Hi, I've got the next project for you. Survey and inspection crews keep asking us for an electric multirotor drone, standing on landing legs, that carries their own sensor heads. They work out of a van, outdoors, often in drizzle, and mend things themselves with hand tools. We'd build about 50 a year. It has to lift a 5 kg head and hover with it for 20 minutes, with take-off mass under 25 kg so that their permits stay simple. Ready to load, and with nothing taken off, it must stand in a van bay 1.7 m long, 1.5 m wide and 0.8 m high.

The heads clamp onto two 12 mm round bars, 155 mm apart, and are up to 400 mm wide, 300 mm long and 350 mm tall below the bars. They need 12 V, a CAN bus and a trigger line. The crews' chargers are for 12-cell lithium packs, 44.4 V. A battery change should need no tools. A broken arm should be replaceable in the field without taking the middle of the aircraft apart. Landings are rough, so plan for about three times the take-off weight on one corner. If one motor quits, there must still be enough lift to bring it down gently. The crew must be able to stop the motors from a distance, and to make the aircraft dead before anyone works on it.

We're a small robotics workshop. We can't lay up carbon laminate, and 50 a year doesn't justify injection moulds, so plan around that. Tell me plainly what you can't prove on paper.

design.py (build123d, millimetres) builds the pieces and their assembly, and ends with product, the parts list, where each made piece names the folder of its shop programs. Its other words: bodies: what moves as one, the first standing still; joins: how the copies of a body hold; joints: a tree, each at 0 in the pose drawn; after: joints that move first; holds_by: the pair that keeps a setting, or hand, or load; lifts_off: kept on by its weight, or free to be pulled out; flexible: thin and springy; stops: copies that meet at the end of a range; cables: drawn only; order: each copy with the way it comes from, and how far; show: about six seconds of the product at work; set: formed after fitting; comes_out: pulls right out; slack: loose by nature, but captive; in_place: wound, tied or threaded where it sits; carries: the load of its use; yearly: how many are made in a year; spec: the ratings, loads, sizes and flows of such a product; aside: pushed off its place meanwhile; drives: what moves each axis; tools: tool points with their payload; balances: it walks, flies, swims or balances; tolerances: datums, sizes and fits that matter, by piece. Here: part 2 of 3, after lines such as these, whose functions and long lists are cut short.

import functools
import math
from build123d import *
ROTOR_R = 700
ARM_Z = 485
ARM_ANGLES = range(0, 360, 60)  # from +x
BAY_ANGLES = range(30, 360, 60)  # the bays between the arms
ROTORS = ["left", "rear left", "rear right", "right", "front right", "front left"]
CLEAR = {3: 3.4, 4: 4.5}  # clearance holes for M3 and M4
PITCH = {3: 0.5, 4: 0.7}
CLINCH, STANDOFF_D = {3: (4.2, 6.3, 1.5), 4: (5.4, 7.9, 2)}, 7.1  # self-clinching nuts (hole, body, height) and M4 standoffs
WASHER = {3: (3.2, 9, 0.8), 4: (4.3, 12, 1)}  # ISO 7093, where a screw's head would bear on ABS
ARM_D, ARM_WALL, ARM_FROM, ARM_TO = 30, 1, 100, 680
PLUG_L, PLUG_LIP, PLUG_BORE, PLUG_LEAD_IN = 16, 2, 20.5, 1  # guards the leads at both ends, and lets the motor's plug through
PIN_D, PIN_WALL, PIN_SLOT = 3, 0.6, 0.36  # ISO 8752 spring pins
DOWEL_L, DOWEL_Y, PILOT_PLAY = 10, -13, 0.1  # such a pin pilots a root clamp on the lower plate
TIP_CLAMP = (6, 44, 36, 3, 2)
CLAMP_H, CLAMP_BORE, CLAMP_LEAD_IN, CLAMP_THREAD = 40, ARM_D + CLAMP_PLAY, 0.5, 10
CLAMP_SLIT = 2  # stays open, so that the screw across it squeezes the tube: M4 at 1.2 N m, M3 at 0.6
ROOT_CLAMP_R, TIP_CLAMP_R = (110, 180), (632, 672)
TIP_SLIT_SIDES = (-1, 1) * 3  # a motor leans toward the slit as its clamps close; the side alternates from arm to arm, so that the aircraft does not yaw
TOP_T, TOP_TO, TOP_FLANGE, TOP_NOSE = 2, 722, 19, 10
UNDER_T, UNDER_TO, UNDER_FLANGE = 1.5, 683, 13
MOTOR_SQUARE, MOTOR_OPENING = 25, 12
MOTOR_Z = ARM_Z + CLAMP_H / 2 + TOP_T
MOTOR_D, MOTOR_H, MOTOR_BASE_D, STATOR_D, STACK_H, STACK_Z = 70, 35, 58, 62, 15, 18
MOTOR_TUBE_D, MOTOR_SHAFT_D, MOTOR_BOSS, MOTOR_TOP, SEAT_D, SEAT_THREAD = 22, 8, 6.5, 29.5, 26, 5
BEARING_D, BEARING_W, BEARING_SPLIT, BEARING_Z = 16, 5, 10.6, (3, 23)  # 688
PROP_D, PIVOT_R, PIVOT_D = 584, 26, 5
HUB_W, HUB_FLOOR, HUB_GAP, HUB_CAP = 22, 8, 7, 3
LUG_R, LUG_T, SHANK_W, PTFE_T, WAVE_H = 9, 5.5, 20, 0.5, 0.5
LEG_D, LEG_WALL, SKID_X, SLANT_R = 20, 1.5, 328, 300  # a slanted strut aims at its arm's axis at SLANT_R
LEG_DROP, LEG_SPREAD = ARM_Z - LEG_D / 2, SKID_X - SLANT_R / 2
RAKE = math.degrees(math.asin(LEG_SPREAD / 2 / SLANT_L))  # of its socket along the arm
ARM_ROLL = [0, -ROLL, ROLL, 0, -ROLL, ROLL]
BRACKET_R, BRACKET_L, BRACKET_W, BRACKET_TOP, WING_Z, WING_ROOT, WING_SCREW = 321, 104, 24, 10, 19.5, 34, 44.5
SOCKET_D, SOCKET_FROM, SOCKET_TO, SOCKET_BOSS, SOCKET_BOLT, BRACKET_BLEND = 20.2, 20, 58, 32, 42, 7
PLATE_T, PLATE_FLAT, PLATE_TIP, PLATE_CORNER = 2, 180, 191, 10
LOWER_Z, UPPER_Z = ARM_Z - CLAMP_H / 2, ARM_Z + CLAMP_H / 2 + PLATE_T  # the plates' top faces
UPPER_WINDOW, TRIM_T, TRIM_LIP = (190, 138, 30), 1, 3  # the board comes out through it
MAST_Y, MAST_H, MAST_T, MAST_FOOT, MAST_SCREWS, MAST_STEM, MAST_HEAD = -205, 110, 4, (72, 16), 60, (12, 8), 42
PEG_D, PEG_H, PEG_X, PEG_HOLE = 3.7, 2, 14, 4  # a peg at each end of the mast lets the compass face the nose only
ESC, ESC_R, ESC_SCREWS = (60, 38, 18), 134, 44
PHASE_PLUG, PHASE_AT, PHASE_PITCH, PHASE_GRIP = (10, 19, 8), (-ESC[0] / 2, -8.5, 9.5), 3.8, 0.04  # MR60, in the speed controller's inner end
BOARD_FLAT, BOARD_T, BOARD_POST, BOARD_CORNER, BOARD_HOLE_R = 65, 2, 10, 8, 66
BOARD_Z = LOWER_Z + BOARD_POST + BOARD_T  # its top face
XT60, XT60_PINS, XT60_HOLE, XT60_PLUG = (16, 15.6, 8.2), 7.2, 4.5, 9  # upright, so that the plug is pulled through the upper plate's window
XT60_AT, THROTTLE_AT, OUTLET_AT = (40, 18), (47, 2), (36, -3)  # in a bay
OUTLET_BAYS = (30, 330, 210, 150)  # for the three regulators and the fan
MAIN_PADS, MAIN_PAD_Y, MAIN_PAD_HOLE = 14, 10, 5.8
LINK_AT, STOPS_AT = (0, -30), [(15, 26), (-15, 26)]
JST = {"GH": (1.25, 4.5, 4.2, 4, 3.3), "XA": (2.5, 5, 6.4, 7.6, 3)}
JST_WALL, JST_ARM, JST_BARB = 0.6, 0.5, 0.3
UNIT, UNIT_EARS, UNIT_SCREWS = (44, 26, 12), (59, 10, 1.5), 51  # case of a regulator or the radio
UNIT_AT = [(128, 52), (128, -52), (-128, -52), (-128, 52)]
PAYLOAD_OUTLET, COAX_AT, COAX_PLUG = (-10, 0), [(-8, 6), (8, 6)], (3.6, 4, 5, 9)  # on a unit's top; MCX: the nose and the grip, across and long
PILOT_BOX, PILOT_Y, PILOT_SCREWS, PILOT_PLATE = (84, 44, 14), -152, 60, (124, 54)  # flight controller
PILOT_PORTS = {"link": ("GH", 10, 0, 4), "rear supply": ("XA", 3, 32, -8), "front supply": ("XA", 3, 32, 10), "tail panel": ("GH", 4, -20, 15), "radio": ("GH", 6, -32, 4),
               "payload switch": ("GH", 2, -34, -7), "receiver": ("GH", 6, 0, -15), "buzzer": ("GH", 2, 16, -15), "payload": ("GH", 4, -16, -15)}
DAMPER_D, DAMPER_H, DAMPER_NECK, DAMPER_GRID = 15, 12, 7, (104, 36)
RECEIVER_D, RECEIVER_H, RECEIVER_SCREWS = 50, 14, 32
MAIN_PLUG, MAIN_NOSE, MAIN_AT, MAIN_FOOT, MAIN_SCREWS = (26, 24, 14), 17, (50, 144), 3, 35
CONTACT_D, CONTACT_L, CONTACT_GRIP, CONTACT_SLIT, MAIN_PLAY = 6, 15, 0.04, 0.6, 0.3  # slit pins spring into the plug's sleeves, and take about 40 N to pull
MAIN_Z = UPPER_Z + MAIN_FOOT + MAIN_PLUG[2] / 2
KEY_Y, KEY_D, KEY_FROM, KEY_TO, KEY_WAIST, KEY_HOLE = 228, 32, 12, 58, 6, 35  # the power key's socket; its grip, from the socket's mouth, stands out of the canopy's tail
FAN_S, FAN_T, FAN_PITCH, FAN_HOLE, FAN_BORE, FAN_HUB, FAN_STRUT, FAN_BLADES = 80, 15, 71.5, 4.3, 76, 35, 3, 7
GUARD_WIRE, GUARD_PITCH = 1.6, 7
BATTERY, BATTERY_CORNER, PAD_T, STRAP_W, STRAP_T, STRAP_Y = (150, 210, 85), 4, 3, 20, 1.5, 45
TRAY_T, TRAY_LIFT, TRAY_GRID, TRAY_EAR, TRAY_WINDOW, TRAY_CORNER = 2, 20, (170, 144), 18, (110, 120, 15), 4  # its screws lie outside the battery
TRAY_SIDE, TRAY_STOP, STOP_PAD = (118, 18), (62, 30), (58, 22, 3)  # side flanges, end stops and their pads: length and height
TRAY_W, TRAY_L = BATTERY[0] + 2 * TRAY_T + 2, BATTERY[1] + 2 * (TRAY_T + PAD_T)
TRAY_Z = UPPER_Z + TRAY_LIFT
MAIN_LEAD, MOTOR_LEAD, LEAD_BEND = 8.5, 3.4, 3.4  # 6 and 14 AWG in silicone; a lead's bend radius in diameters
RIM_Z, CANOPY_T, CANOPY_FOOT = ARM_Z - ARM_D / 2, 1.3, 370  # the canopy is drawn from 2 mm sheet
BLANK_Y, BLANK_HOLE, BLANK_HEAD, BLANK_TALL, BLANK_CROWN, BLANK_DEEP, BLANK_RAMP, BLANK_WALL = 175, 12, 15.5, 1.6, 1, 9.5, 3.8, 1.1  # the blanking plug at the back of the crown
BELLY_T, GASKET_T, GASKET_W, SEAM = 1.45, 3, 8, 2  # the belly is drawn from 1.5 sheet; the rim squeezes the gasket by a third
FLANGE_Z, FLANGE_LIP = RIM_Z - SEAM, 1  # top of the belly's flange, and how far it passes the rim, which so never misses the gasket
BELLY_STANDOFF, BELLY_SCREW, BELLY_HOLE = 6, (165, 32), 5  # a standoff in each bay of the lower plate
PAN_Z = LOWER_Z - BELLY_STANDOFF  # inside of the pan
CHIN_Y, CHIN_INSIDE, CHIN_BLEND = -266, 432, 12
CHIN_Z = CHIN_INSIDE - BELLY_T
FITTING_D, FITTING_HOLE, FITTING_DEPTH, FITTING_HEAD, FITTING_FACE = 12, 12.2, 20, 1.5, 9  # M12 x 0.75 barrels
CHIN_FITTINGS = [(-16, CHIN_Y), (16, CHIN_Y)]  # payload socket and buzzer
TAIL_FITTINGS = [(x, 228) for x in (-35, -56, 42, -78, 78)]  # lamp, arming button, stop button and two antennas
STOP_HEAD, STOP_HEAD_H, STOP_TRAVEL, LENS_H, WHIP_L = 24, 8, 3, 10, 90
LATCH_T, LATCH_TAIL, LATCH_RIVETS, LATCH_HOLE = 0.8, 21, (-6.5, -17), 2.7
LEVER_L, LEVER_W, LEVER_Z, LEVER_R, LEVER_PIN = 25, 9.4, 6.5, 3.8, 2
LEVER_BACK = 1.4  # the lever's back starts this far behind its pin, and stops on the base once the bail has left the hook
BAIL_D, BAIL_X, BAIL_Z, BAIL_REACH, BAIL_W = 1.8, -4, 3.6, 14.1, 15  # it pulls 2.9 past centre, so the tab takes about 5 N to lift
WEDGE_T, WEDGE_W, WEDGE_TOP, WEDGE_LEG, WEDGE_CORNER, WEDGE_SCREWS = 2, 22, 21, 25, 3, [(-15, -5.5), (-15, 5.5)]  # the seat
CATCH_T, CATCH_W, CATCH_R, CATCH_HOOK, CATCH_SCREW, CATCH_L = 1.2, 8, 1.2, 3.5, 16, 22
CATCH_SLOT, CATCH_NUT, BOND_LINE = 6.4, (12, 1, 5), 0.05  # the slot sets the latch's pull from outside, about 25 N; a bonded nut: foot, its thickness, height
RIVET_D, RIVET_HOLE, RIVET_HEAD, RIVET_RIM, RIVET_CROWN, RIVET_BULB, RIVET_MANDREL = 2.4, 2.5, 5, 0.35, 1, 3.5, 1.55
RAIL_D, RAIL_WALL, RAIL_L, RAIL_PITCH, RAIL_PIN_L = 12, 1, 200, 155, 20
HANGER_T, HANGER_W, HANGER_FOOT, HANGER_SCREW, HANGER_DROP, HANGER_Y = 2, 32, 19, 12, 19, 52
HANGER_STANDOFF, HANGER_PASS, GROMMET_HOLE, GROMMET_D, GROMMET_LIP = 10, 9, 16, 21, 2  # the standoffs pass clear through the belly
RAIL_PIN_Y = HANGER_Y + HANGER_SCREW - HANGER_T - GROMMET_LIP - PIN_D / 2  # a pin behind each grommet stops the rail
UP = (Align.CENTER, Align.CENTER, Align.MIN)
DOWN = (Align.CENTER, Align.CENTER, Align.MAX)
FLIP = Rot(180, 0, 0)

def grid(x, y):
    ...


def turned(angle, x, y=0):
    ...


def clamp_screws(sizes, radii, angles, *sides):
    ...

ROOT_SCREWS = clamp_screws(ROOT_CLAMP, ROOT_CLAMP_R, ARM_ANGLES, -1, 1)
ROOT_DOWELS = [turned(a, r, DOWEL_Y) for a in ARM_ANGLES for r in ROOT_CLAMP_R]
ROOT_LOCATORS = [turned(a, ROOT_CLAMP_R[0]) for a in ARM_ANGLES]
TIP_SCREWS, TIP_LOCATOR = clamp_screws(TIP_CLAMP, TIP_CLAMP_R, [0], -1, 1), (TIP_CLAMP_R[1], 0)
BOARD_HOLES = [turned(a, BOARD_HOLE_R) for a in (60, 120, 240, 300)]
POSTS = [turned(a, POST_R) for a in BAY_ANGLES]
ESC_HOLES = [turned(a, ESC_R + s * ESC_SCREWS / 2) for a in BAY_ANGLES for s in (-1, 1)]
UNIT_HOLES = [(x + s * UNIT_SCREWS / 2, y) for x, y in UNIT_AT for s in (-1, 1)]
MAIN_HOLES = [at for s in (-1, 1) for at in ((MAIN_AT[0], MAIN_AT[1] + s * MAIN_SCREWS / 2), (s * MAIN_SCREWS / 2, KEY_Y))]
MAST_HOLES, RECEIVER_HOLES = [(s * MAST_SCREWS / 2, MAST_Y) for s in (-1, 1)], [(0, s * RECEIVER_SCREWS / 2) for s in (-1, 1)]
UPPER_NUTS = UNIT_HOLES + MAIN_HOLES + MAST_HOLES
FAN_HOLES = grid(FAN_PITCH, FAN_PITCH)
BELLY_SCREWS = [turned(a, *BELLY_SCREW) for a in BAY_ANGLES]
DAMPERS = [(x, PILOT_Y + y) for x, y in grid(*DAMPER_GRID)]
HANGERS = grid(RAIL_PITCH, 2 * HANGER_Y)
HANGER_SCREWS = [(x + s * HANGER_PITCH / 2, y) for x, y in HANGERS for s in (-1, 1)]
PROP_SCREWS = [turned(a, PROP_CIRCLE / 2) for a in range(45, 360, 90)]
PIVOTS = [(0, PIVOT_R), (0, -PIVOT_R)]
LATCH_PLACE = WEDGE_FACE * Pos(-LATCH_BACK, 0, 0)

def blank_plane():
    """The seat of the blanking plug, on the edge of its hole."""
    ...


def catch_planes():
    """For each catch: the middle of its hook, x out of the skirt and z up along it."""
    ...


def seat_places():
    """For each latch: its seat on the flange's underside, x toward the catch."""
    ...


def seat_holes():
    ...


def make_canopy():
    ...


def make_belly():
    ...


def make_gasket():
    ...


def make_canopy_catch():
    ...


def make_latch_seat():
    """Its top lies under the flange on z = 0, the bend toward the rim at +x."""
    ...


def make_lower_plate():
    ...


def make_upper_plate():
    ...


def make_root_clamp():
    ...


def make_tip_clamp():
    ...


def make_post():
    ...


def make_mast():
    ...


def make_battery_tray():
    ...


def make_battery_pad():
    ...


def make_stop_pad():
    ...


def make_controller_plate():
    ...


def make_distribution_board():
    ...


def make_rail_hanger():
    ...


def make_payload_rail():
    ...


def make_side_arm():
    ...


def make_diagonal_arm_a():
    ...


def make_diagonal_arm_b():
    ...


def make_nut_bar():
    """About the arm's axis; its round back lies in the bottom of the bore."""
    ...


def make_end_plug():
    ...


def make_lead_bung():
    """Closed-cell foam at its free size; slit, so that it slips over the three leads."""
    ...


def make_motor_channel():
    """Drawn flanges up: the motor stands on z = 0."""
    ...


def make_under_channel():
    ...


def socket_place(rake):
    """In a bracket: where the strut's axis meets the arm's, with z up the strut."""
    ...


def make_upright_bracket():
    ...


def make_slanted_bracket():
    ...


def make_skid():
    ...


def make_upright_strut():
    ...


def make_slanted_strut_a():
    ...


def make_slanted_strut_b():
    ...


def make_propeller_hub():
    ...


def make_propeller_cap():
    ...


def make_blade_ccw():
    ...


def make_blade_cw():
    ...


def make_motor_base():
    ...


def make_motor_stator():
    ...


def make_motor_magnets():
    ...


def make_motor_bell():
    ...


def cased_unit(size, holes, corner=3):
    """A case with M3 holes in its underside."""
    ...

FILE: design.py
def eared_unit():
    """A case that is screwed down from above."""
    with BuildPart() as case:
        Box(*UNIT, align=UP)
        fillet(case.edges().filter_by(Axis.Z), 3)
        chamfer(case.edges().group_by(Axis.Z)[-1], 0.8)
        with BuildSketch():
            SlotOverall(*UNIT_EARS[:2])
            with GridLocations(UNIT_SCREWS, 0, 2, 1):
                Circle(CLEAR[3] / 2, mode=Mode.SUBTRACT)
        extrude(amount=UNIT_EARS[2])
    return case.part


def make_speed_controller():
    with BuildPart() as controller:
        add(cased_unit(ESC, ESC_SCREWS, 2))
        with Locations((0, 0, ESC[2])):
            with GridLocations(0, 4, 1, 8):
                Box(ESC[0] - 10, 2, 4, align=DOWN, mode=Mode.SUBTRACT)  # between the fins
        add(Pos(*PHASE_AT) * connector([size - PHASE_GRIP for size in PHASE_PLUG], True), mode=Mode.SUBTRACT)
    return controller.part


def plug_room(series, poles):
    """What a locking plug fills, its nose below z = 0: two corners are cut as a key, and the barb lies on the other side."""
    pitch, ends, deep, high, grip = JST[series]
    side, nose = JST_WALL - deep / 2, JST_WALL - high
    with BuildPart() as room:
        with BuildSketch(Plane.XY.offset(nose)) as section:
            Rectangle((poles - 1) * pitch + ends - 2 * JST_WALL, -2 * side)
            chamfer(section.vertices().group_by(Axis.Y)[-1], JST_WALL)
        extrude(amount=grip - nose)
        with BuildSketch(Plane.YZ):
            Polygon((side, nose), (side, nose + 4 * JST_BARB), (side - JST_BARB, nose + 4 * JST_BARB), align=None)
        extrude(amount=pitch, both=True)
    return room.part


@functools.cache
def locking_plug(series, poles):
    deep, high, grip = JST[series][2:]
    with BuildPart() as plug:
        add(plug_room(series, poles))
        with Locations((0, JST_WALL + 1.5 * JST_ARM - deep / 2, grip - 2 * JST_ARM)):
            Box(poles * deep, JST_ARM, high + grip, align=DOWN, mode=Mode.SUBTRACT)  # frees the latch, which is pinched to let go
    return plug.part


@functools.cache
def locking_socket(series, poles):
    """For the board, its mouth on z = 0."""
    pitch, ends, deep, high, _ = JST[series]
    with BuildPart() as socket:
        Box((poles - 1) * pitch + ends, deep, high, align=DOWN)
        add(plug_room(series, poles), mode=Mode.SUBTRACT)
    return socket.part


def make_coaxial_plug():
    nose_d, nose, grip_d, grip = COAX_PLUG
    with BuildPart() as plug:
        Cylinder(nose_d / 2, nose, align=DOWN)
        chamfer(plug.edges().group_by(Axis.Z)[0], 0.3)
        Cylinder(grip_d / 2, grip, align=UP)
    return plug.part


def make_flight_controller():
    with BuildPart() as controller:
        add(cased_unit(PILOT_BOX, PILOT_SCREWS))
        add([Pos(x, y, PILOT_BOX[2]) * plug_room(series, poles) for series, poles, x, y in PILOT_PORTS.values()], mode=Mode.SUBTRACT)
    return controller.part


def make_payload_regulator():
    with BuildPart() as regulator:
        add(eared_unit())
        add(Pos(*PAYLOAD_OUTLET, UNIT[2]) * plug_room("XA", 4), mode=Mode.SUBTRACT)
    return regulator.part


def make_radio():
    with BuildPart() as radio:
        add(eared_unit())
        with Locations(*((x, y, UNIT[2]) for x, y in COAX_AT)):
            Hole(COAX_PLUG[0] / 2, COAX_PLUG[1])
    return radio.part


def make_receiver():
    with BuildPart() as receiver:
        Cylinder(RECEIVER_D / 2, RECEIVER_H, align=UP)
        fillet(receiver.edges().group_by(Axis.Z)[-1], 5)
        with Locations(*RECEIVER_HOLES):
            Cylinder(1.5, 5, align=UP, mode=Mode.SUBTRACT)  # M3
        with Locations((PEG_X, 0)):
            Cylinder(PEG_HOLE / 2, PEG_H + 1, align=UP, mode=Mode.SUBTRACT)
    return receiver.part


def connector(size, nose, play=0, deep=7):
    """One half of a keyed connector, mating toward +x at x = 0: a socket has a mouth, a plug has the nose for it."""
    long, wide, high = size
    with BuildPart() as half:
        with Locations((-long / 2, 0)):
            Box(long, wide, high)
        fillet(half.edges().filter_by(Axis.X), 1)
        with BuildSketch(Plane.YZ) as key:
            Rectangle(wide - 2.4 - play, high - 2.4 - play)
            chamfer(key.vertices().group_by(Axis.X)[-1 if nose else 0], 1.5)
        extrude(amount=deep if nose else -deep, mode=Mode.ADD if nose else Mode.SUBTRACT)
    return half.part


def make_main_socket():
    """Its pins end behind the mouth of the shroud."""
    with BuildPart() as socket:
        with Locations((MAIN_PLUG[1] / 2 - MAIN_NOSE, 0, MAIN_FOOT + MAIN_PLUG[2] / 2)):
            with GridLocations(0, MAIN_PADS, 1, 2):
                Cylinder((CONTACT_D + CONTACT_GRIP) / 2, CONTACT_L, rotation=(0, 90, 0), align=UP)
            chamfer(socket.edges().group_by(Axis.X)[-1], 0.5)
            Box(2 * CONTACT_L, MAIN_PLUG[0], CONTACT_SLIT, mode=Mode.SUBTRACT)
            with Locations((MAIN_NOSE, 0)):
                add(connector((MAIN_PLUG[1], MAIN_PLUG[0], MAIN_PLUG[2]), False, deep=MAIN_NOSE))
        with BuildSketch():
            RectangleRounded(MAIN_PLUG[1] - 2, MAIN_SCREWS + 9, 4)
            with GridLocations(0, MAIN_SCREWS, 1, 2):
                Circle(CLEAR[3] / 2, mode=Mode.SUBTRACT)
        extrude(amount=MAIN_FOOT)
    return socket.part


def make_main_plug(long=MAIN_PLUG[1]):
    """Its sleeves, which the battery keeps live, lie sunk in the insulating nose."""
    with BuildPart() as plug:
        add(connector((long, MAIN_PLUG[0], MAIN_PLUG[2]), True, MAIN_PLAY, MAIN_NOSE))
        with GridLocations(0, MAIN_PADS, 1, 2):
            Cylinder(CONTACT_D / 2, MAIN_NOSE, rotation=(0, 90, 0), align=UP, mode=Mode.SUBTRACT)
    return plug.part


def make_power_key():
    """A plug whose two poles are bridged, in a waisted grip."""
    with BuildPart() as key:
        add(make_main_plug(KEY_FROM))
        with BuildSketch() as half:
            with Locations((-KEY_FROM, 0)):
                Rectangle(KEY_TO - KEY_FROM, KEY_D / 2, align=(Align.MAX, Align.MIN))
            chamfer(half.vertices().group_by(Axis.Y)[-1], 1)
            with Locations((2 * KEY_WAIST - KEY_TO, (KEY_D + KEY_WAIST) / 2)):
                Circle(1.5 * KEY_WAIST, mode=Mode.SUBTRACT)
        revolve(axis=Axis.X)
    return key.part


def make_fan_frame():
    """The outlet, with the struts, lies on z = 0."""
    with BuildPart() as frame:
        with BuildSketch():
            RectangleRounded(FAN_S, FAN_S, 3.5)
            Circle(FAN_BORE / 2, mode=Mode.SUBTRACT)
            with Locations(*FAN_HOLES):
                Circle(FAN_HOLE / 2, mode=Mode.SUBTRACT)
        extrude(amount=FAN_T)
        with BuildSketch():
            Circle(FAN_HUB / 2)
            for turn in (0, 90):
                Rectangle(FAN_S, 4, rotation=turn)
        extrude(amount=FAN_STRUT)
    return frame.part


def make_fan_rotor():
    low, high, tip = FAN_STRUT + 0.4, FAN_T - 1, FAN_BORE / 2 - 1
    middle = (low + high) / 2
    with BuildPart() as vane:
        for r, lean in ((FAN_HUB / 2 - 2, 48), (tip + 2, 28)):
            with BuildSketch(Plane((r, 0, middle), (0, *turned(lean, 1)), (1, 0, 0))):
                Rectangle((high - low - 2) / math.sin(math.radians(lean)), 1)
        loft()
        Cylinder(tip, FAN_T, align=UP, mode=Mode.INTERSECT)
    with BuildPart() as rotor:
        with Locations((0, 0, middle)):
            Cylinder(FAN_HUB / 2, high - low)
        with PolarLocations(0, FAN_BLADES, 180 / FAN_BLADES):
            add(vane.part)
    return rotor.part


def make_fan_guard():
    with BuildPart() as guard:
        with BuildSketch():
            for r in range(FAN_BORE // 2, GUARD_PITCH, -GUARD_PITCH):
                Circle(r)
                Circle(r - GUARD_WIRE, mode=Mode.SUBTRACT)
            for turn in (45, -45):
                Rectangle(FAN_PITCH * math.sqrt(2), 2 * GUARD_WIRE, rotation=turn)
            with Locations(*FAN_HOLES):
                Circle(CLEAR[4] / 2 + GUARD_WIRE)
                Circle(CLEAR[4] / 2, mode=Mode.SUBTRACT)
        extrude(amount=GUARD_WIRE)
    return guard.part


def make_battery():
    with BuildPart() as battery:
        Box(*BATTERY, align=UP)
        fillet(battery.edges(), BATTERY_CORNER)
    return battery.part


def battery_strap(lengthwise):
    """Drawn tight under the tray, up its flanges and round the battery. The lengthwise one ties the end stops, and lies over the other two."""
    span, lip = (TRAY_L, TRAY_STOP[1]) if lengthwise else (TRAY_W, TRAY_SIDE[1])
    over, bottom = STRAP_T if lengthwise else 0, (Align.CENTER, Align.MIN)
    with BuildSketch() as held:
        with Locations((0, -over)):
            RectangleRounded(span, lip + 2 * TRAY_T + over, 2 * TRAY_T, align=bottom)
        with Locations((0, TRAY_T + PAD_T)):
            RectangleRounded(BATTERY[lengthwise], BATTERY[2] + over, BATTERY_CORNER, align=bottom)
    with BuildPart() as strap:
        with BuildSketch(Plane.YZ if lengthwise else Plane.XZ):
            add(held.sketch)
            offset(amount=STRAP_T)
            add(held.sketch, mode=Mode.SUBTRACT)
        extrude(amount=STRAP_W / 2, both=True)
    return strap.part


def panel_fitting(face):
    """An M12 barrel whose head seats on z = 0; face is the depth of the recess in its head, or the height of its button, lens or whip."""
    with BuildPart() as fitting:
        Cylinder(7, FITTING_HEAD, align=UP)
        chamfer(fitting.edges().group_by(Axis.Z)[-1], 0.6)
        Cylinder(FITTING_D / 2, 12, align=DOWN)
        Cylinder(FITTING_D / 2 - 1, FITTING_DEPTH, align=DOWN)
        with Locations((0, 0, FITTING_HEAD)):
            Cylinder(FITTING_FACE / 2, abs(face), align=UP if face > 0 else DOWN, mode=Mode.ADD if face > 0 else Mode.SUBTRACT)
        if face > FITTING_FACE:
            fillet(fitting.edges().group_by(Axis.Z)[-1], FITTING_FACE / 2 - 0.5)
    return fitting.part


def make_stop_head():
    with BuildPart() as head:
        with Locations((0, 0, FITTING_HEAD + STOP_TRAVEL)):
            Cylinder(STOP_HEAD / 2, STOP_HEAD_H, align=UP)
            Cylinder(FITTING_FACE / 2 - 0.1, 3 * STOP_TRAVEL, align=DOWN)
        fillet(head.edges().group_by(Axis.Z)[-1], STOP_HEAD_H / 2)
    return head.part


# Bought latch

def make_latch_base():
    wide, ear = LEVER_W - 2 * LATCH_T - 0.3, LEVER_R - LATCH_T - 0.3
    with BuildPart() as base:
        with Locations(((ear - LATCH_TAIL) / 2, 0)):
            Box(LATCH_TAIL + ear, wide, LATCH_T, align=UP)
        fillet(base.edges().filter_by(Axis.Z).group_by(Axis.X)[0], wide / 3)
        with BuildSketch(Plane.XZ):  # two ears carry the pivot
            with Locations((0, LEVER_Z)):
                Circle(ear)
            Rectangle(2 * ear, LEVER_Z, align=(Align.CENTER, Align.MIN))
        extrude(amount=wide / 2, both=True)
        with Locations((0, 0, LATCH_T)):
            Box(3 * ear, wide - 2 * LATCH_T, 2 * LEVER_Z, align=UP, mode=Mode.SUBTRACT)
        with Locations(*((x, 0, LATCH_T) for x in LATCH_RIVETS)):
            Hole(LATCH_HOLE / 2)
        with Locations(Location((0, 0, LEVER_Z), (90, 0, 0))):
            Cylinder(LEVER_PIN / 2, LEVER_W + 1.4)
            with Locations(*((0, 0, s * (LEVER_W / 2 + 0.4)) for s in (-1, 1))):
                Cylinder(0.8 * LEVER_PIN, 0.6)
    return base.part


def make_latch_lever():
    top, tail = LEVER_Z + LEVER_R, -LEVER_L
    with BuildPart() as lever:
        with BuildSketch(Plane.XZ):  # the flanges, whose heels stop on the seat
            for x, z, r in ((0, LEVER_Z, LEVER_R), (0.4 * tail, LEVER_R, LEVER_R), (0.72 * tail, top - LATCH_T, LATCH_T)):
                with Locations((x, z)):
                    Circle(r)
            make_hull()
        extrude(amount=LEVER_W / 2, both=True)
        Box(4 * LEVER_L, LEVER_W - 2 * LATCH_T, top - LATCH_T, align=UP, mode=Mode.SUBTRACT)
        with Locations((LEVER_L / 2 - LEVER_BACK, 0, top)):
            Box(LEVER_L, LEVER_W - 2 * LATCH_T, 4 * LATCH_T, mode=Mode.SUBTRACT)
        with BuildSketch(Plane.XZ):  # the finger tab
            Polygon((0.7 * tail, top - LATCH_T), (0.85 * tail, top - LATCH_T), (tail, top + LATCH_T), (tail, top + 2 * LATCH_T), (0.85 * tail, top), (0.7 * tail, top), align=None)
        extrude(amount=LEVER_W / 2, both=True)
        fillet(lever.edges().filter_by(Axis.Z).group_by(Axis.X)[0], LEVER_W / 7)
        for x, z, d in ((0, LEVER_Z, LEVER_PIN), (BAIL_X, BAIL_Z, BAIL_D)):
            with Locations(Location((x, 0, z), (90, 0, 0))):
                Cylinder(d / 2 + 0.05, 2 * LEVER_W, mode=Mode.SUBTRACT)
    return lever.part


def make_latch_bail():
    y, back, inside = (BAIL_W - BAIL_D) / 2, BAIL_X - BAIL_D / 2, LEVER_W / 2 - LATCH_T
    with BuildPart() as bail:
        with BuildLine(Plane.XY.offset(BAIL_Z)):
            path = FilletPolyline((back, -y), (BAIL_REACH, -y), (BAIL_REACH, y), (back, y), radius=1.3 * BAIL_D)
        with BuildSketch(Plane((back, -y, BAIL_Z), x_dir=(0, 1, 0), z_dir=(1, 0, 0))):
            Circle(BAIL_D / 2)
        sweep(path=path)
        with Locations(*(Location((BAIL_X, s * (inside + y) / 2, BAIL_Z), (90, 0, 0)) for s in (-1, 1))):
            Cylinder(BAIL_D / 2, y - inside)  # the ends turn in through the lever's flanges
    return bail.part


# Standard parts

def ring(bore, outside, high):
    with BuildPart() as part:
        Cylinder(outside / 2, high, align=UP)
        Hole(bore / 2)
    return part.part


def screw(head, d, length):
    """ISO 4762 "cap" or ISO 7380 "button"; the shank points to -z."""
    tip = [(0, -length), (0.39 * d, -length), (d / 2, 0.12 * d - length)]
    across = {3: 5.5, 4: 7}[d]
    with BuildPart() as part:
        with BuildSketch(Plane.XZ):
            with BuildLine():
                if head == "cap":
                    Polyline(*tip, (d / 2, 0), (across / 2, 0), (across / 2, 0.9 * d), (0.45 * across, d), (0, d), close=True)
                else:
                    Polyline((0.39 * d, 0.55 * d), (0, 0.55 * d), *tip, (d / 2, 0), (0.95 * d, 0), (0.95 * d, 0.08 * d))
                    RadiusArc((0.95 * d, 0.08 * d), (0.39 * d, 0.55 * d), -1.1 * d)
            make_face()
        revolve()
        with BuildSketch(Plane.XY.offset(d if head == "cap" else 0.55 * d)):
            RegularPolygon((0.39 if head == "cap" else 0.32) * d, 6, major_radius=False)
        extrude(amount=-0.35 * d, mode=Mode.SUBTRACT)
    return part.part


def make_shoulder_screw():
    shoulder = HUB_GAP + HUB_CAP
    with BuildPart() as part:
        Cylinder(2, 8, align=DOWN)
        Cylinder(PIVOT_D / 2, shoulder, align=UP)
        with Locations((0, 0, shoulder)):
            Cylinder(4.5, 4, align=UP)
        chamfer(part.edges().group_by(Axis.Z)[-1] + part.edges().group_by(Axis.Z)[0], 0.4)
        with BuildSketch(Plane.XY.offset(shoulder + 4)):
            RegularPolygon(1.25, 6, major_radius=False)
        extrude(amount=-2, mode=Mode.SUBTRACT)
    return part.part


def hexagon(bore, across, high, collar=0):
    with BuildPart() as part:
        with BuildSketch():
            RegularPolygon(across / 2, 6, major_radius=False)
        extrude(amount=high)
        if collar:
            Cylinder(0.47 * across, high + collar, align=UP)
        Hole(bore / 2)
    return part.part


def hexagon_standoff(thread, across, long):
    with BuildPart() as post:
        Cylinder(0.59 * across, long, align=UP)
        chamfer(post.edges().filter_by(GeomType.CIRCLE), 0.08 * across)
        with BuildSketch():
            RegularPolygon(across / 2, 6, major_radius=False, rotation=30)
        extrude(amount=long, mode=Mode.INTERSECT)
        Hole(thread / 2)
    return post.part


def make_blanking_plug():
    shank, rim = BLANK_HOLE / 2 - 0.05, (BLANK_HEAD / 2, BLANK_TALL - BLANK_CROWN)
    with BuildPart() as plug:
        with BuildSketch(Plane.XZ):
            with BuildLine():
                Polyline((0, BLANK_TALL), (0, 0), (shank - BLANK_WALL, 0), (shank - BLANK_WALL, -BLANK_DEEP), (shank - 0.5, -BLANK_DEEP), (shank + 0.37, -BLANK_RAMP), (shank, -0.4), (shank, 0), (rim[0], 0), rim)
                TangentArc((0, BLANK_TALL), rim, tangent=(1, 0))
            make_face()
        revolve()
        with Locations((0, 0, -0.8)):
            for turn in (0, 90):
                Box(BLANK_HEAD, 1.5, BLANK_DEEP, rotation=(0, 0, turn), align=DOWN, mode=Mode.SUBTRACT)  # between the four fingers
    return plug.part


def make_catch_nut():
    with BuildPart() as nut:
        Cylinder(CATCH_NUT[0] / 2, CATCH_NUT[1], align=UP)
        Cylinder(3, CATCH_NUT[2], align=UP)
        Hole(1.5)  # M3
    return nut.part


def clinch_nut(thread):
    hole, body, high = CLINCH[thread]
    with BuildPart() as nut:
        Cylinder(body / 2, high, align=UP)
        Cylinder(hole / 2, 0.9, align=DOWN)
        Hole(thread / 2)
    return nut.part


def spring_pin(length):
    with BuildPart() as pin:
        Cylinder(PIN_D / 2, length, align=DOWN)
        chamfer(pin.edges().filter_by(GeomType.CIRCLE), PIN_WALL, PIN_WALL / 2)
        Hole(PIN_D / 2 - PIN_WALL)
        with Locations((0, -PIN_D / 2)):
            Box(PIN_SLOT, PIN_D, length, align=DOWN, mode=Mode.SUBTRACT)
    return pin.part


def rivet_body(grip):
    bore, tail = RIVET_MANDREL / 2, (0.54 * RIVET_D, -grip - RIVET_D)
    with BuildPart() as body:
        with BuildSketch(Plane.XZ):
            with BuildLine():
                Polyline((RIVET_HEAD / 2, RIVET_RIM), (RIVET_HEAD / 2, 0), (RIVET_D / 2, 0), (RIVET_D / 2, -grip))
                Spline((RIVET_D / 2, -grip), (RIVET_BULB / 2, -grip - 0.4 * RIVET_D), tail, tangents=((1, 0), (-0.2, -1)))  # swollen by the mandrel
                Polyline(tail, (bore, tail[1]), (bore, RIVET_CROWN))
                ThreePointArc((bore, RIVET_CROWN), (0.32 * RIVET_HEAD, RIVET_RIM + 0.72 * (RIVET_CROWN - RIVET_RIM)), (RIVET_HEAD / 2, RIVET_RIM))
            make_face()
        revolve()
    return body.part


def rivet_mandrel(grip):
    with BuildPart() as mandrel:
        with Locations((0, 0, -grip - RIVET_D)):
            Cylinder(RIVET_MANDREL / 2, grip + RIVET_D + 0.3 * RIVET_CROWN, align=UP)  # broken off inside the head
            Cylinder(0.46 * RIVET_D, 0.4 * RIVET_D, align=DOWN)
        fillet(mandrel.edges().group_by(Axis.Z)[0], 0.25 * RIVET_D)
    return mandrel.part


def make_damper():
    """A hollow ball with a neck and a button through each plate."""
    with BuildPart() as damper:
        with Locations((0, 0, DAMPER_H / 2)):
            Sphere(DAMPER_D / 2)
            Box(2 * DAMPER_D, 2 * DAMPER_D, DAMPER_H, mode=Mode.INTERSECT)
            Cylinder(DAMPER_NECK / 2, DAMPER_H + 2 * PLATE_T)
            Sphere(DAMPER_D / 2 - 1.2, mode=Mode.SUBTRACT)
        with Locations(Pos(0, 0, DAMPER_H + PLATE_T), Pos(0, 0, -PLATE_T) * FLIP):
            Cone(DAMPER_NECK / 2 + 1.2, DAMPER_NECK / 2, 2, align=UP)
        Hole(DAMPER_NECK / 2 - 1.2)
    return damper.part


def make_grommet():
    with BuildPart() as grommet:
        with Locations((0, 0, GROMMET_LIP / 2), (0, 0, -HANGER_T - GROMMET_LIP / 2)):
            Cylinder(GROMMET_D / 2, GROMMET_LIP)
        fillet(grommet.edges().filter_by(GeomType.CIRCLE), 0.8)
        Cylinder(GROMMET_HOLE / 2, HANGER_T, align=DOWN)
        Hole(RAIL_D / 2)
    return grommet.part


def edge_trim(long, wide, corner):
    """A U section pushed over the edge of a window in the upper plate."""
    with BuildPart() as trim:
        for z, high, inset, mode in ((-TRIM_T, PLATE_T + 2 * TRIM_T, TRIM_T, Mode.ADD), (0, PLATE_T, 0, Mode.SUBTRACT)):
            with BuildSketch(Plane.XY.offset(z)):
                RectangleRounded(long + 2 * TRIM_LIP, wide + 2 * TRIM_LIP, corner + TRIM_LIP)
                RectangleRounded(long - 2 * inset, wide - 2 * inset, corner - inset, mode=Mode.SUBTRACT)
            extrude(amount=high, mode=mode)
    return trim.part


# Places

ARMS = [Rot(0, 0, a) * Pos(0, 0, ARM_Z) for a in ARM_ANGLES]
BAYS = [Rot(0, 0, a) for a in BAY_ANGLES]
MOTORS = [Rot(0, 0, a) * Pos(ROTOR_R, 0, MOTOR_Z) for a in ARM_ANGLES]
HUBS = [motor * Pos(0, 0, MOTOR_H) for motor in MOTORS]
BRACKETS = [arm * Pos(BRACKET_R, 0, 0) * Rot(roll, 0, 0) for arm, roll in zip(ARMS, ARM_ROLL)]
SOCKETS = [bracket * socket_place(RAKE if roll else 0) for bracket, roll in zip(BRACKETS, ARM_ROLL)]
SIDE, DIAGONAL_A, DIAGONAL_B = (0, 3), (1, 4), (2, 5)
PAN_UNDER, HANGER_Z = PAN_Z - BELLY_T, LOWER_Z - HANGER_STANDOFF
RAIL_Z = HANGER_Z - HANGER_DROP
HANGER_PLACES = [Pos(x, y, HANGER_Z) * Rot(0, 0, 0 if y > 0 else 180) * Pos(0, HANGER_SCREW, 0) for x, y in HANGERS]
PILOT_Z = UPPER_Z + DAMPER_H + PLATE_T
BATTERY_Z = TRAY_Z + TRAY_T + PAD_T
XT60_MOUTHS = [bay * Pos(*XT60_AT, BOARD_Z + XT60[0]) * Rot(0, -90, 0) for bay in BAYS]
UNIT_TOP, PILOT_TOP, FLANGE_UNDER = UPPER_Z + UNIT[2], PILOT_Z + PILOT_BOX[2], FLANGE_Z - BELLY_T
PAYLOAD_PLUG = (UNIT_AT[2][0] + PAYLOAD_OUTLET[0], UNIT_AT[2][1] + PAYLOAD_OUTLET[1])
COAX_PLUGS = [(UNIT_AT[3][0] + x, UNIT_AT[3][1] + y) for x, y in COAX_AT]
# The board's sockets, each kind for one purpose: x, y and angle
BOARD_PORTS = {("GH", 2): [(*turned(a, *THROTTLE_AT), a) for a in BAY_ANGLES], ("GH", 3): [(*at, 0) for at in STOPS_AT], ("GH", 10): [(*LINK_AT, 0)],
               ("XA", 2): [(*turned(a, *OUTLET_AT), a + 90) for a in OUTLET_BAYS]}


def board_mouths(*kind):
    return [Pos(x, y, BOARD_Z + JST[kind[0]][3]) * Rot(0, 0, angle) for x, y, angle in BOARD_PORTS[kind]]


def pilot_mouths(*kind):
    return [Pos(x, PILOT_Y + y, PILOT_TOP) for series, poles, x, y in PILOT_PORTS.values() if (series, poles) == kind]


def latch_places():
    return [place * LATCH_PLACE for place in seat_places()]

def foot(k):
    """Where the slanted strut of arm k meets its skid: z up the strut, x along the skid."""
    x, y = turned(ARM_ANGLES[k], SLANT_R)
    corner = Vector(math.copysign(SKID_X, x), y, LEG_D / 2)
    return Plane(corner, x_dir=(0, -y, 0), z_dir=Vector(x, y, ARM_Z) - corner).location


def on(places, z, down=False):
    return [Pos(x, y, z) * (FLIP if down else Pos()) for x, y in places]


if __name__ == "__main__":
    root_clamp, tip_clamp, post, bung, stop_pad = make_root_clamp(), make_tip_clamp(), make_post(), make_lead_bung(), make_stop_pad()
    side_arm, arm_a, arm_b, nut_bar, plug = make_side_arm(), make_diagonal_arm_a(), make_diagonal_arm_b(), make_nut_bar(), make_end_plug()
    motor_channel, under_channel, hanger, rail = make_motor_channel(), make_under_channel(), make_rail_hanger(), make_payload_rail()
    skid, upright, strut_a, strut_b = make_skid(), make_upright_strut(), make_slanted_strut_a(), make_slanted_strut_b()
    upright_bracket, slanted_bracket, catch, seat = make_upright_bracket(), make_slanted_bracket(), make_canopy_catch(), make_latch_seat()
    base, stator, magnets, bell = make_motor_base(), make_motor_stator(), make_motor_magnets(), make_motor_bell()
    outer_ring, inner_ring = ring(BEARING_SPLIT + 0.1, BEARING_D, BEARING_W), ring(MOTOR_SHAFT_D, BEARING_SPLIT, BEARING_W)
    hub, hub_cap, blade_ccw, blade_cw, shoulder = make_propeller_hub(), make_propeller_cap(), make_blade_ccw(), make_blade_cw(), make_shoulder_screw()
    latch_base, latch_lever, latch_bail = make_latch_base(), make_latch_lever(), make_latch_bail()
    latch_rivet, latch_mandrel = rivet_body(LATCH_T + WEDGE_T), rivet_mandrel(LATCH_T + WEDGE_T)
    esc, unit, antenna, strap, main_socket, coaxial_plug = make_speed_controller(), eared_unit(), panel_fitting(WHIP_L), battery_strap(False), make_main_socket(), make_coaxial_plug()
    xt60_socket, xt60_plug, phase_plug = connector(XT60, False), connector((XT60_PLUG, *XT60[1:]), True), connector(PHASE_PLUG, True)
    damper, grommet, dowel, rail_pin = make_damper(), make_grommet(), spring_pin(DOWEL_L), spring_pin(RAIL_PIN_L)
    ptfe, wave, washer_3, washer_4 = ring(5.2, 2 * LUG_R, PTFE_T), ring(5.2, 2 * LUG_R, WAVE_H), ring(*WASHER[3]), ring(*WASHER[4])
    clinch_3, clinch_4, belly_standoff, hanger_standoff = clinch_nut(3), clinch_nut(4), ring(4, STANDOFF_D, BELLY_STANDOFF), ring(4, STANDOFF_D, HANGER_STANDOFF)
    board_post, tray_post, catch_nut, lock_nut, panel_nut = hexagon_standoff(3, 5.5, BOARD_POST), hexagon_standoff(4, 7, TRAY_LIFT), make_catch_nut(), hexagon(4, 7, 3.2, 1.8), hexagon(FITTING_D, 14, 3)
    m3x6, m3x8, m3x30, m4x8, m4x10, m4x12, m4x22 = (screw("button", *size) for size in ((3, 6), (3, 8), (3, 30), (4, 8), (4, 10), (4, 12), (4, 22)))
    cross_bolt, clamp_screw, prop_screw, keeper = screw("button", 4, 30), screw("cap", 4, 30), screw("cap", 3, 22), screw("cap", 3, 6)
    latches, catches = latch_places(), [plane.location for plane in catch_planes()]
    latch_rivets, catch_screws = [place * Pos(x, 0, LATCH_T) for place in latches for x in LATCH_RIVETS], [place * Pos(-CATCH_R, 0, CATCH_SCREW) * Rot(0, 90, 0) for place in catches]
    pivots = [place * Pos(x, y, HUB_FLOOR) for place in HUBS for x, y in PIVOTS]
    chin, tail = on(CHIN_FITTINGS, CHIN_Z, True), on(TAIL_FITTINGS, FLANGE_UNDER, True)
    under_lower, under_upper, tip_half = LOWER_Z - PLATE_T, UPPER_Z - PLATE_T, CLAMP_H / 2
    assembly = Compound(children=[
        Pos(0, 0, under_lower) * make_lower_plate(),  # Lower plate-1
        Pos(0, 0, under_upper) * make_upper_plate(),  # Upper plate-1
        Pos() * make_canopy(),  # Canopy-1
        blank_plane().location * make_blanking_plug(),  # Blanking plug-1
        Pos() * make_belly(),  # Belly-1
        Pos(0, 0, FLANGE_Z) * make_gasket(),  # Gasket-1
        *[place * catch for place in catches],  # Canopy catch
        *[place * m3x8 for place in catch_screws],  # Catch screw
        *[place * FLIP * Pos(0, 0, CATCH_T + CANOPY_T + BOND_LINE) * catch_nut for place in catch_screws],  # Catch nut
        *[place * seat for place in seat_places()],  # Latch seat
        *[place * clinch_3 for place in on(seat_holes(), FLANGE_Z - BELLY_T - WEDGE_T, True)],  # Seat nut
        *[place * washer_3 for place in on(seat_holes(), FLANGE_Z)],  # Seat washer
        *[place * m3x6 for place in on(seat_holes(), FLANGE_Z + WASHER[3][2])],  # Seat screw
        *[place * latch_base for place in latches],  # Latch base
        *[place * latch_lever for place in latches],  # Latch lever
        *[place * latch_bail for place in latches],  # Latch bail
        *[place * latch_rivet for place in latch_rivets],  # Latch rivet
        *[place * latch_mandrel for place in latch_rivets],  # Latch rivet mandrel
        *[arm * Pos(r, 0, 0) * root_clamp for arm in ARMS for r in ROOT_CLAMP_R],  # Root clamp
        *[place * dowel for place in on(ROOT_DOWELS, under_lower, True)],  # Root dowel
        *[place * m4x10 for place in on(ROOT_SCREWS, under_lower, True) + on(ROOT_SCREWS[::2], UPPER_Z)],  # Plate screw
        *[place * clamp_screw for place in on(ROOT_SCREWS[1::2], UPPER_Z)],  # Clamp screw
        *[place * m4x10 for place in on(ROOT_LOCATORS, UPPER_Z)],  # Root locating screw
        *[place * post for place in on(POSTS, LOWER_Z)],  # Post
        *[place * m4x10 for place in on(POSTS, under_lower, True) + on(POSTS, UPPER_Z)],  # Post screw
        *[ARMS[k] * side_arm for k in SIDE],  # Side arm
        *[ARMS[k] * arm_a for k in DIAGONAL_A],  # Diagonal arm A
        *[ARMS[k] * arm_b for k in DIAGONAL_B],  # Diagonal arm B
        *[place * nut_bar for place in BRACKETS],  # Nut bar
        *[place * Pos(0, 0, -ARM_D / 2) * FLIP * keeper for place in BRACKETS],  # Keeper screw
        *[arm * Pos(x, 0, 0) * Rot(0, turn, 0) * plug for arm in ARMS for x, turn in ((ARM_FROM, 90), (ARM_TO, -90))],  # End plug
        *[arm * Pos(ARM_TO + PLUG_LIP, 0, 0) * Rot(0, -90, 0) * bung for arm in ARMS],  # Lead bung
        *[arm * Pos(r, 0, 0) * Rot(0, 0, 0 if side > 0 else 180) * tip_clamp for arm, side in zip(ARMS, TIP_SLIT_SIDES) for r in TIP_CLAMP_R],  # Tip clamp
        *[arm * Pos(0, 0, tip_half + TOP_T) * FLIP * motor_channel for arm in ARMS],  # Motor channel
        *[arm * Pos(0, 0, -tip_half - UNDER_T) * under_channel for arm in ARMS],  # Under channel
        *[arm * place * m3x30 for arm, side in zip(ARMS, TIP_SLIT_SIDES) for place in on(clamp_screws(TIP_CLAMP, TIP_CLAMP_R, [0], side), tip_half + TOP_T)],  # Mount screw
        *[arm * place * m3x8 for arm, side in zip(ARMS, TIP_SLIT_SIDES) for place in on(clamp_screws(TIP_CLAMP, TIP_CLAMP_R, [0], -side), tip_half + TOP_T)],  # Channel screw
        *[arm * place * m3x8 for arm in ARMS for place in on(TIP_SCREWS, -tip_half - UNDER_T, True)],  # Under screw
        *[arm * Pos(*TIP_LOCATOR, -tip_half - UNDER_T) * FLIP * m3x8 for arm in ARMS],  # Tip locating screw
        *[place * base for place in MOTORS],  # Motor base
        *[place * stator for place in MOTORS],  # Motor stator
        *[place * bell for place in MOTORS],  # Motor bell
        *[place * magnets for place in MOTORS],  # Motor magnets
        *[place * Pos(0, 0, z) * outer_ring for place in MOTORS for z in BEARING_Z],  # Motor bearing outer ring
        *[place * Pos(0, 0, z) * inner_ring for place in MOTORS for z in BEARING_Z],  # Motor bearing inner ring
        *[motor * place * m4x8 for motor in MOTORS for place in on(grid(MOTOR_SQUARE, MOTOR_SQUARE), -TOP_T, True)],  # Motor screw
        *[place * hub for place in HUBS],  # Propeller hub
        *[place * Pos(0, 0, HUB_FLOOR + HUB_GAP) * hub_cap for place in HUBS],  # Propeller cap
        *[seat * place * prop_screw for seat in HUBS for place in on(PROP_SCREWS, HUB_FLOOR + HUB_GAP + HUB_CAP)],  # Propeller screw
        *[place * shoulder for place in pivots],  # Blade pivot
        *[place * Pos(0, 0, z) * ptfe for place in pivots for z in (0, PTFE_T + LUG_T)],  # Blade washer
        *[place * Pos(0, 0, HUB_GAP - WAVE_H) * wave for place in pivots],  # Wave spring
        *[place * Pos(0, 0, PTFE_T) * Rot(0, 0, 180) * blade_ccw for k in (0, 2, 4) for place in pivots[2 * k:2 * k + 2]],  # Blade CCW
        *[place * Pos(0, 0, PTFE_T) * Rot(0, 0, 180) * blade_cw for k in (1, 3, 5) for place in pivots[2 * k:2 * k + 2]],  # Blade CW
        *[Rot(0, 0, a) * Plane((SKID_X, 0, LEG_D / 2), x_dir=(0, 1, 0), z_dir=(LEG_DROP, 0, LEG_SPREAD)).location * skid for a in (0, 180)],  # Skid
        *[Pos(s * SKID_X, 0, LEG_D / 2) * Rot(0, 0, 90) * upright for s in (1, -1)],  # Upright strut
        *[foot(k) * strut_a for k in DIAGONAL_A],  # Slanted strut A
        *[foot(k) * strut_b for k in DIAGONAL_B],  # Slanted strut B
        *[BRACKETS[k] * upright_bracket for k in SIDE],  # Upright bracket
        *[BRACKETS[k] * slanted_bracket for k in DIAGONAL_A + DIAGONAL_B],  # Slanted bracket
        *[place * Pos(s * WING_SCREW, 0, -WING_Z) * FLIP * m4x12 for place in BRACKETS for s in (-1, 1)],  # Bracket screw
        *[place * Pos(0, -BRACKET_W / 2, -SOCKET_BOLT) * Rot(90, 0, 0) * cross_bolt for place in SOCKETS],  # Cross bolt
        *[place * Pos(0, BRACKET_W / 2, -SOCKET_BOLT) * Rot(-90, 0, 0) * lock_nut for place in SOCKETS],  # Lock nut
        *[bay * Pos(ESC_R, 0, LOWER_Z) * esc for bay in BAYS],  # Speed controller
        *[bay * Pos(ESC_R, 0, LOWER_Z) * Pos(*PHASE_AT) * phase_plug for bay in BAYS],  # Phase plug
        *[place * m3x6 for place in on(ESC_HOLES, under_lower, True)],  # Speed controller screw
        Pos(0, 0, BOARD_Z - BOARD_T) * make_distribution_board(),  # Distribution board-1
        *[place * board_post for place in on(BOARD_HOLES, LOWER_Z)],  # Board post
        *[place * m3x6 for place in on(BOARD_HOLES, under_lower, True) + on(BOARD_HOLES, BOARD_Z)],  # Board screw
        *[place * xt60_socket for place in XT60_MOUTHS],  # XT60 socket
        *[place * Rot(0, 0, 180) * xt60_plug for place in XT60_MOUTHS],  # XT60 plug
        *[place * locking_socket("GH", 2) for place in board_mouths("GH", 2)],  # GH2 socket
        *[place * locking_socket("GH", 3) for place in board_mouths("GH", 3)],  # GH3 socket
        *[place * locking_socket("GH", 10) for place in board_mouths("GH", 10)],  # GH10 socket
        *[place * locking_socket("XA", 2) for place in board_mouths("XA", 2)],  # XA2 socket
        *[place * locking_plug("GH", 2) for place in board_mouths("GH", 2) + pilot_mouths("GH", 2)],  # GH2 plug
        *[place * locking_plug("GH", 3) for place in board_mouths("GH", 3)],  # GH3 plug
        *[place * locking_plug("GH", 4) for place in pilot_mouths("GH", 4)],  # GH4 plug
        *[place * locking_plug("GH", 6) for place in pilot_mouths("GH", 6)],  # GH6 plug
        *[place * locking_plug("GH", 10) for place in board_mouths("GH", 10) + pilot_mouths("GH", 10)],  # GH10 plug
        *[place * locking_plug("XA", 2) for place in board_mouths("XA", 2)],  # XA2 plug
        *[place * locking_plug("XA", 3) for place in pilot_mouths("XA", 3)],  # XA3 plug
        Pos(*PAYLOAD_PLUG, UNIT_TOP) * locking_plug("XA", 4),  # XA4 plug-1
        *[place * coaxial_plug for place in on(COAX_PLUGS, UNIT_TOP)],  # Coaxial plug
        Pos(*MAIN_AT, UPPER_Z) * main_socket,  # Main socket-1
        Pos(MAIN_AT[0] + MAIN_PLUG[1] / 2, MAIN_AT[1], MAIN_Z) * Rot(0, 0, 180) * make_main_plug(),  # Main plug-1
        Pos(0, KEY_Y, UPPER_Z) * Rot(0, 0, 90) * main_socket,  # Main socket-2
        Pos(0, KEY_Y + MAIN_PLUG[1] / 2, MAIN_Z) * Rot(0, 0, -90) * make_power_key(),  # Power key-1
        *[place * m3x8 for place in on(MAIN_HOLES, UPPER_Z + MAIN_FOOT)],  # Socket screw
        Pos(0, 0, under_lower) * FLIP * make_fan_frame(),  # Fan frame-1
        Pos(0, 0, under_lower) * FLIP * make_fan_rotor(),  # Fan rotor-1
        Pos(0, 0, under_lower - FAN_T) * FLIP * make_fan_guard(),  # Fan guard-1
        *[place * m4x22 for place in on(FAN_HOLES, under_lower - FAN_T - GUARD_WIRE, True)],  # Fan screw
        *[place * clinch_4 for place in on(FAN_HOLES, LOWER_Z)],  # Fan nut
        *[place * unit for place in on(UNIT_AT[:2], UPPER_Z)],  # Regulator 5 V
        Pos(*UNIT_AT[2], UPPER_Z) * make_payload_regulator(),  # Regulator 12 V-1
        Pos(*UNIT_AT[3], UPPER_Z) * make_radio(),  # Radio-1
        *[place * m3x6 for place in on(UNIT_HOLES, UPPER_Z + UNIT_EARS[2]) + on([(s * PILOT_SCREWS / 2, PILOT_Y) for s in (-1, 1)], PILOT_Z - PLATE_T, True)],  # Case screw
        *[place * damper for place in on(DAMPERS, UPPER_Z)],  # Damper
        Pos(0, PILOT_Y, PILOT_Z - PLATE_T) * make_controller_plate(),  # Controller plate-1
        Pos(0, PILOT_Y, PILOT_Z) * make_flight_controller(),  # Flight controller-1
        Pos(0, MAST_Y, UPPER_Z) * make_mast(),  # Mast-1
        Pos(0, MAST_Y, UPPER_Z + MAST_H) * make_receiver(),  # Satellite receiver-1
        *[place * m3x8 for place in on(MAST_HOLES, UPPER_Z + MAST_T)],  # Mast screw
        *[Pos(0, MAST_Y) * place * m3x8 for place in on(RECEIVER_HOLES, UPPER_Z + MAST_H - MAST_T, True)],  # Receiver screw
        chin[0] * panel_fitting(-8),  # Payload socket-1
        chin[1] * panel_fitting(-1),  # Buzzer-1
        tail[0] * panel_fitting(LENS_H),  # Status lamp-1
        tail[1] * panel_fitting(0.3),  # Arming button-1
        tail[2] * panel_fitting(-3 * STOP_TRAVEL - 1),  # Stop button-1
        tail[2] * make_stop_head(),  # Stop button head-1
        *[place * antenna for place in tail[3:]],  # Antenna
        *[place * panel_nut for place in on(CHIN_FITTINGS, CHIN_INSIDE) + on(TAIL_FITTINGS, FLANGE_Z)],  # Panel nut
        Pos(0, 0, TRAY_Z) * make_battery_tray(),  # Battery tray-1
        Pos(0, 0, TRAY_Z + TRAY_T) * make_battery_pad(),  # Battery pad-1
        *[Rot(0, 0, a) * Pos(0, TRAY_L / 2 - TRAY_T, TRAY_Z + TRAY_STOP[1] - STOP_PAD[1] / 2) * Rot(90, 0, 0) * stop_pad for a in (0, 180)],  # Stop pad
        Pos(0, 0, BATTERY_Z) * make_battery(),  # Battery-1
        *[Pos(0, s * STRAP_Y, TRAY_Z) * strap for s in (-1, 1)],  # Battery strap
        Pos(0, 0, TRAY_Z) * battery_strap(True),  # Long strap-1
        *[place * tray_post for place in on(grid(*TRAY_GRID), UPPER_Z)],  # Tray post
        *[place * m4x8 for place in on(grid(*TRAY_GRID), under_upper, True) + on(grid(*TRAY_GRID), TRAY_Z + TRAY_T)],  # Tray screw
        *[place * clinch_3 for place in on(UPPER_NUTS, under_upper, True)],  # Plate nut
        Pos(0, 0, under_upper) * edge_trim(*UPPER_WINDOW),  # Window trim-1
        *[place * belly_standoff for place in on(BELLY_SCREWS, LOWER_Z, True)],  # Belly standoff
        *[place * washer_4 for place in on(BELLY_SCREWS, PAN_UNDER, True)],  # Belly washer
        *[place * m4x8 for place in on(BELLY_SCREWS, PAN_UNDER - WASHER[4][2], True)],  # Belly screw
        *[place * hanger for place in HANGER_PLACES],  # Rail hanger
        *[place * m4x8 for place in on(HANGER_SCREWS, HANGER_Z - HANGER_T, True)],  # Hanger screw
        *[place * hanger_standoff for place in on(HANGER_SCREWS, LOWER_Z, True)],  # Hanger standoff
        *[place * Pos(0, 0, -HANGER_DROP) * Rot(-90, 0, 0) * grommet for place in HANGER_PLACES],  # Rail grommet
        *[Pos(s * RAIL_PITCH / 2, 0, RAIL_Z) * Rot(0, 0, 90) * rail for s in (-1, 1)],  # Payload rail
        *[Pos(x + RAIL_PIN_L / 2, y, RAIL_Z) * Rot(0, 90, 0) * rail_pin for x, y in grid(RAIL_PITCH, 2 * RAIL_PIN_Y)],  # Rail pin
    ])


def copies(name, numbers):
    """Names of copies: all up to a count, or those numbered."""
    return [f"{name}-{n}" for n in (range(1, numbers + 1) if isinstance(numbers, int) else numbers)]


def share(name, k, each):
    """The copies of a piece that belong to the kth arm, bay or latch."""
    return copies(name, range(k * each + 1, (k + 1) * each + 1))


def along(place, x, y, z):
    """A direction of that place, in the aircraft's frame."""
    return list(Plane(place).from_local_coords((x, y, z)) - place.position)


def put(names, way=(0, 0, 1), travel=60):
    return {"put": [names] if isinstance(names, str) else names, "from": list(way), "travel": travel}


def made(name, material, finish, **more):
    return {name: {"folder": name.lower().replace(" ", "_"), "material": material, "finish": finish, **more}}


def bought(name, material, finish, grams, *threads):
    return {"bought": name, "material": material, "finish": finish, "grams": grams, **({"threads": list(threads)} if threads else {})}


def thread(d, start, end, male=False, pitch=None):
    return {"male": male, "d": d, "pitch": pitch or PITCH[d], "from": list(start), "to": list(end)}


def case_threads(spacing):
    return [thread(3, (s * spacing / 2, 0, 0), (s * spacing / 2, 0, 5)) for s in (-1, 1)]


def clamp_threads(sizes, locator):
    y, d, z = sizes[2] / 2, sizes[3], CLAMP_H / 2
    return [thread(d, (0, y, -z), (0, y, -CLAMP_SLIT / 2)), thread(d, (0, 0, locator * z), (0, 0, locator * ARM_D / 2)), *(thread(d, (0, -y, s * z), (0, -y, s * (z - CLAMP_THREAD))) for s in (-1, 1))]


def lead(d, colour, *corners, place=Pos()):
    """A cable along straight runs from corner to corner, each corner rounded."""
    points = [(place * Pos(*corner)).position for corner in corners]
    ways = [(b - a).normalized() for a, b in zip(points, points[1:])]
    through = [(points[0], ways[0])]
    for corner, before, after in zip(points[1:], ways, ways[1:]):
        half = math.radians(before.get_angle(after)) / 2
        run, cut = LEAD_BEND * d * math.tan(half), LEAD_BEND * d * (1 / math.cos(half) - 1)
        through += [(corner - before * run, before), (corner + (after - before).normalized() * cut, (before + after).normalized()), (corner + after * run, after)]
    return {"d": d, "finish": f"{colour} rubber", "through": [["frame", list(point), list(way)] for point, way in [*through, (points[-1], ways[-1])]]}


def arch(start, z, *between, end):
    """Corners of a lead that rises from its start, runs level at z, and drops to its end."""
    return [start, *((x, y, z) for x, y in (start[:2], *between, end[:2])), end]


def board_plug(kind, n=0):
    """Where the lead leaves that plug on the board."""
    return (*BOARD_PORTS[kind][n][:2], BOARD_Z + sum(JST[kind[0]][3:]))


def pilot_plug(port, aside=0):
    series, _, x, y = PILOT_PORTS[port]
    return (x + aside, PILOT_Y + y, PILOT_TOP + JST[series][4])


ARM_COPY = ["Side arm-1", "Diagonal arm A-1", "Diagonal arm B-1", "Side arm-2", "Diagonal arm A-2", "Diagonal arm B-2"]
BRACKET_COPY = ["Upright bracket-1", "Slanted bracket-1", "Slanted bracket-3", "Upright bracket-2", "Slanted bracket-2", "Slanted bracket-4"]
STRUT_COPY = ["Upright strut-1", "Slanted strut A-1", "Slanted strut B-1", "Upright strut-2", "Slanted strut A-2", "Slanted strut B-2"]
LEG_ARMS = [(0, 1, 5), (3, 2, 4)]
BLADES = [(k, f"{ROTORS[k]} blade {n + 1}", f"Blade {'CW' if k % 2 else 'CCW'}-{k // 2 * 2 + n + 1}", n) for k in range(6) for n in range(2)]
FITTINGS = ["Payload socket-1", "Buzzer-1", "Status lamp-1", "Arming button-1", "Antenna-1", "Antenna-2"]
LATCHES = ["nose", "left", "right", "tail"]
SOCKET_COPIES = {kind: copies(f"{kind[0]}{kind[1]} socket", len(places)) for kind, places in BOARD_PORTS.items()}
PLUG_KINDS = [("GH", 2), ("GH", 3), ("GH", 4), ("GH", 6), ("GH", 10), ("XA", 2), ("XA", 3), ("XA", 4)]
# Each locking plug, and what it is plugged into
PLUGGED = {"XA4 plug-1": "Regulator 12 V-1", **{
    f"{kind[0]}{kind[1]} plug-{n}": socket for kind in PLUG_KINDS
    for n, socket in enumerate(SOCKET_COPIES.get(kind, []) + ["Flight controller-1"] * len(pilot_mouths(*kind)), 1)}}
ON_BOARD = copies("XT60 socket", 6) + [copy for sockets in SOCKET_COPIES.values() for copy in sockets]
ABOVE, BELOW = (0, 0, 1), (0, 0, -1)
LEVER_OPEN, BAIL_OPEN, BAIL_THROW, KEY_OUT, CANOPY_LIFT = 150, 150, 9, 60, 200
MOTOR = "brushless outrunner motor 6215, 150 KV, 0.13 ohm, 12S, 71 N with a 584 propeller"
LATCH = "toggle latch 40 x 15 x 12, wire bail, 3 mm past centre, zinc steel, 200 N"
FAN = "axial fan 80 x 80 x 15, 48 V 3 W, 50 m3/h"
STOP = "mushroom stop button 12 mm, latching, twist release, 2 A"
RIVET = "blind rivet 2.4 x 6, dome, aluminium, grip 2 to 4"
MAIN = "anti-spark connector, two poles, keyed, 180 A"
XT60_NAME = "XT60 connector, keyed, 30 A, 60 A peak"
BARREL = thread(FITTING_D, (0, 0, 0), (0, 0, -12), True, 0.75)
BLACK, GREY, BARE, COATED = "black anodised", "#928e84 anodised", "aluminium", "black paint"


def arm_steps(k):
    arm = ARMS[k]
    motor = [f"Motor {part}-{k + 1}" for part in ("base", "stator", "bell", "magnets")] + share("Motor bearing outer ring", k, 2) + share("Motor bearing inner ring", k, 2)
    inward, outward = along(arm, -1, 0, 0), along(arm, 1, 0, 0)
    return [
        {"group": f"mount {k + 1}", "steps": [
            put(f"Under channel-{k + 1}"), *(step for n in (2 * k, 2 * k + 1) for step in (put(f"Tip clamp-{n + 1}"), put(share("Under screw", n, 2), BELOW, 20))),
            put(f"Motor channel-{k + 1}"), put(share("Channel screw", k, 2))]},
        # A rod with a stop collar pushes the nut bar along the bottom of the bore, until the keeper screw finds it
        {"group": f"arm {k + 1}", "steps": [
            put(ARM_COPY[k]), put(f"Nut bar-{k + 1}", inward, 280), put(f"Keeper screw-{k + 1}", along(BRACKETS[k], *BELOW), 20),
            *(put(plug, way, 20) for plug, way in zip(share("End plug", k, 2), (inward, outward))),
            put(f"@mount {k + 1}", outward), put(f"Tip locating screw-{k + 1}", BELOW, 20), put(share("Mount screw", k, 2)),
            put(motor), put(share("Motor screw", k, 4), BELOW), put(f"Lead bung-{k + 1}", outward)]},
        # An arm slides into the closed hub, and out again once its own three screws are undone
        put(f"@arm {k + 1}", outward, 100), put(f"Root locating screw-{k + 1}"), put(share("Clamp screw", k, 2)),
        {"put": [f"Phase plug-{k + 1}"], "path": [along(BAYS[k], -45, 0, 0), [0, 0, 45]]},
    ]


def leg_steps(side):
    steps = [put(f"Skid-{side + 1}"), *(put(STRUT_COPY[k], along(SOCKETS[k], *ABOVE)) for k in LEG_ARMS[side])]
    for k in LEG_ARMS[side]:
        steps += [put(BRACKET_COPY[k], along(SOCKETS[k], *ABOVE)), put(f"Cross bolt-{k + 1}", along(SOCKETS[k], 0, -1, 0), 40), put(f"Lock nut-{k + 1}", along(SOCKETS[k], 0, 1, 0), 15)]
    return [{"group": f"leg {side + 1}", "steps": steps}, put(f"@leg {side + 1}", BELOW), *(put(share("Bracket screw", k, 2), along(BRACKETS[k], *BELOW), 20) for k in LEG_ARMS[side])]


def propeller_steps(k):
    """Built upside down: the two pivots stand in the cap and centre each spring, disc and blade."""
    washers = share("Blade washer", k, 4)
    stack = (share("Wave spring", k, 2), washers[1::2], [copy for rotor, _, copy, _ in BLADES if rotor == k], washers[::2], f"Propeller hub-{k + 1}")
    return [{"group": f"propeller {k + 1}", "steps": [put(f"Propeller cap-{k + 1}"), put(share("Blade pivot", k, 2)), *(put(layer, BELOW) for layer in stack)]},
            put(f"@propeller {k + 1}"), put(share("Propeller screw", k, 4))]
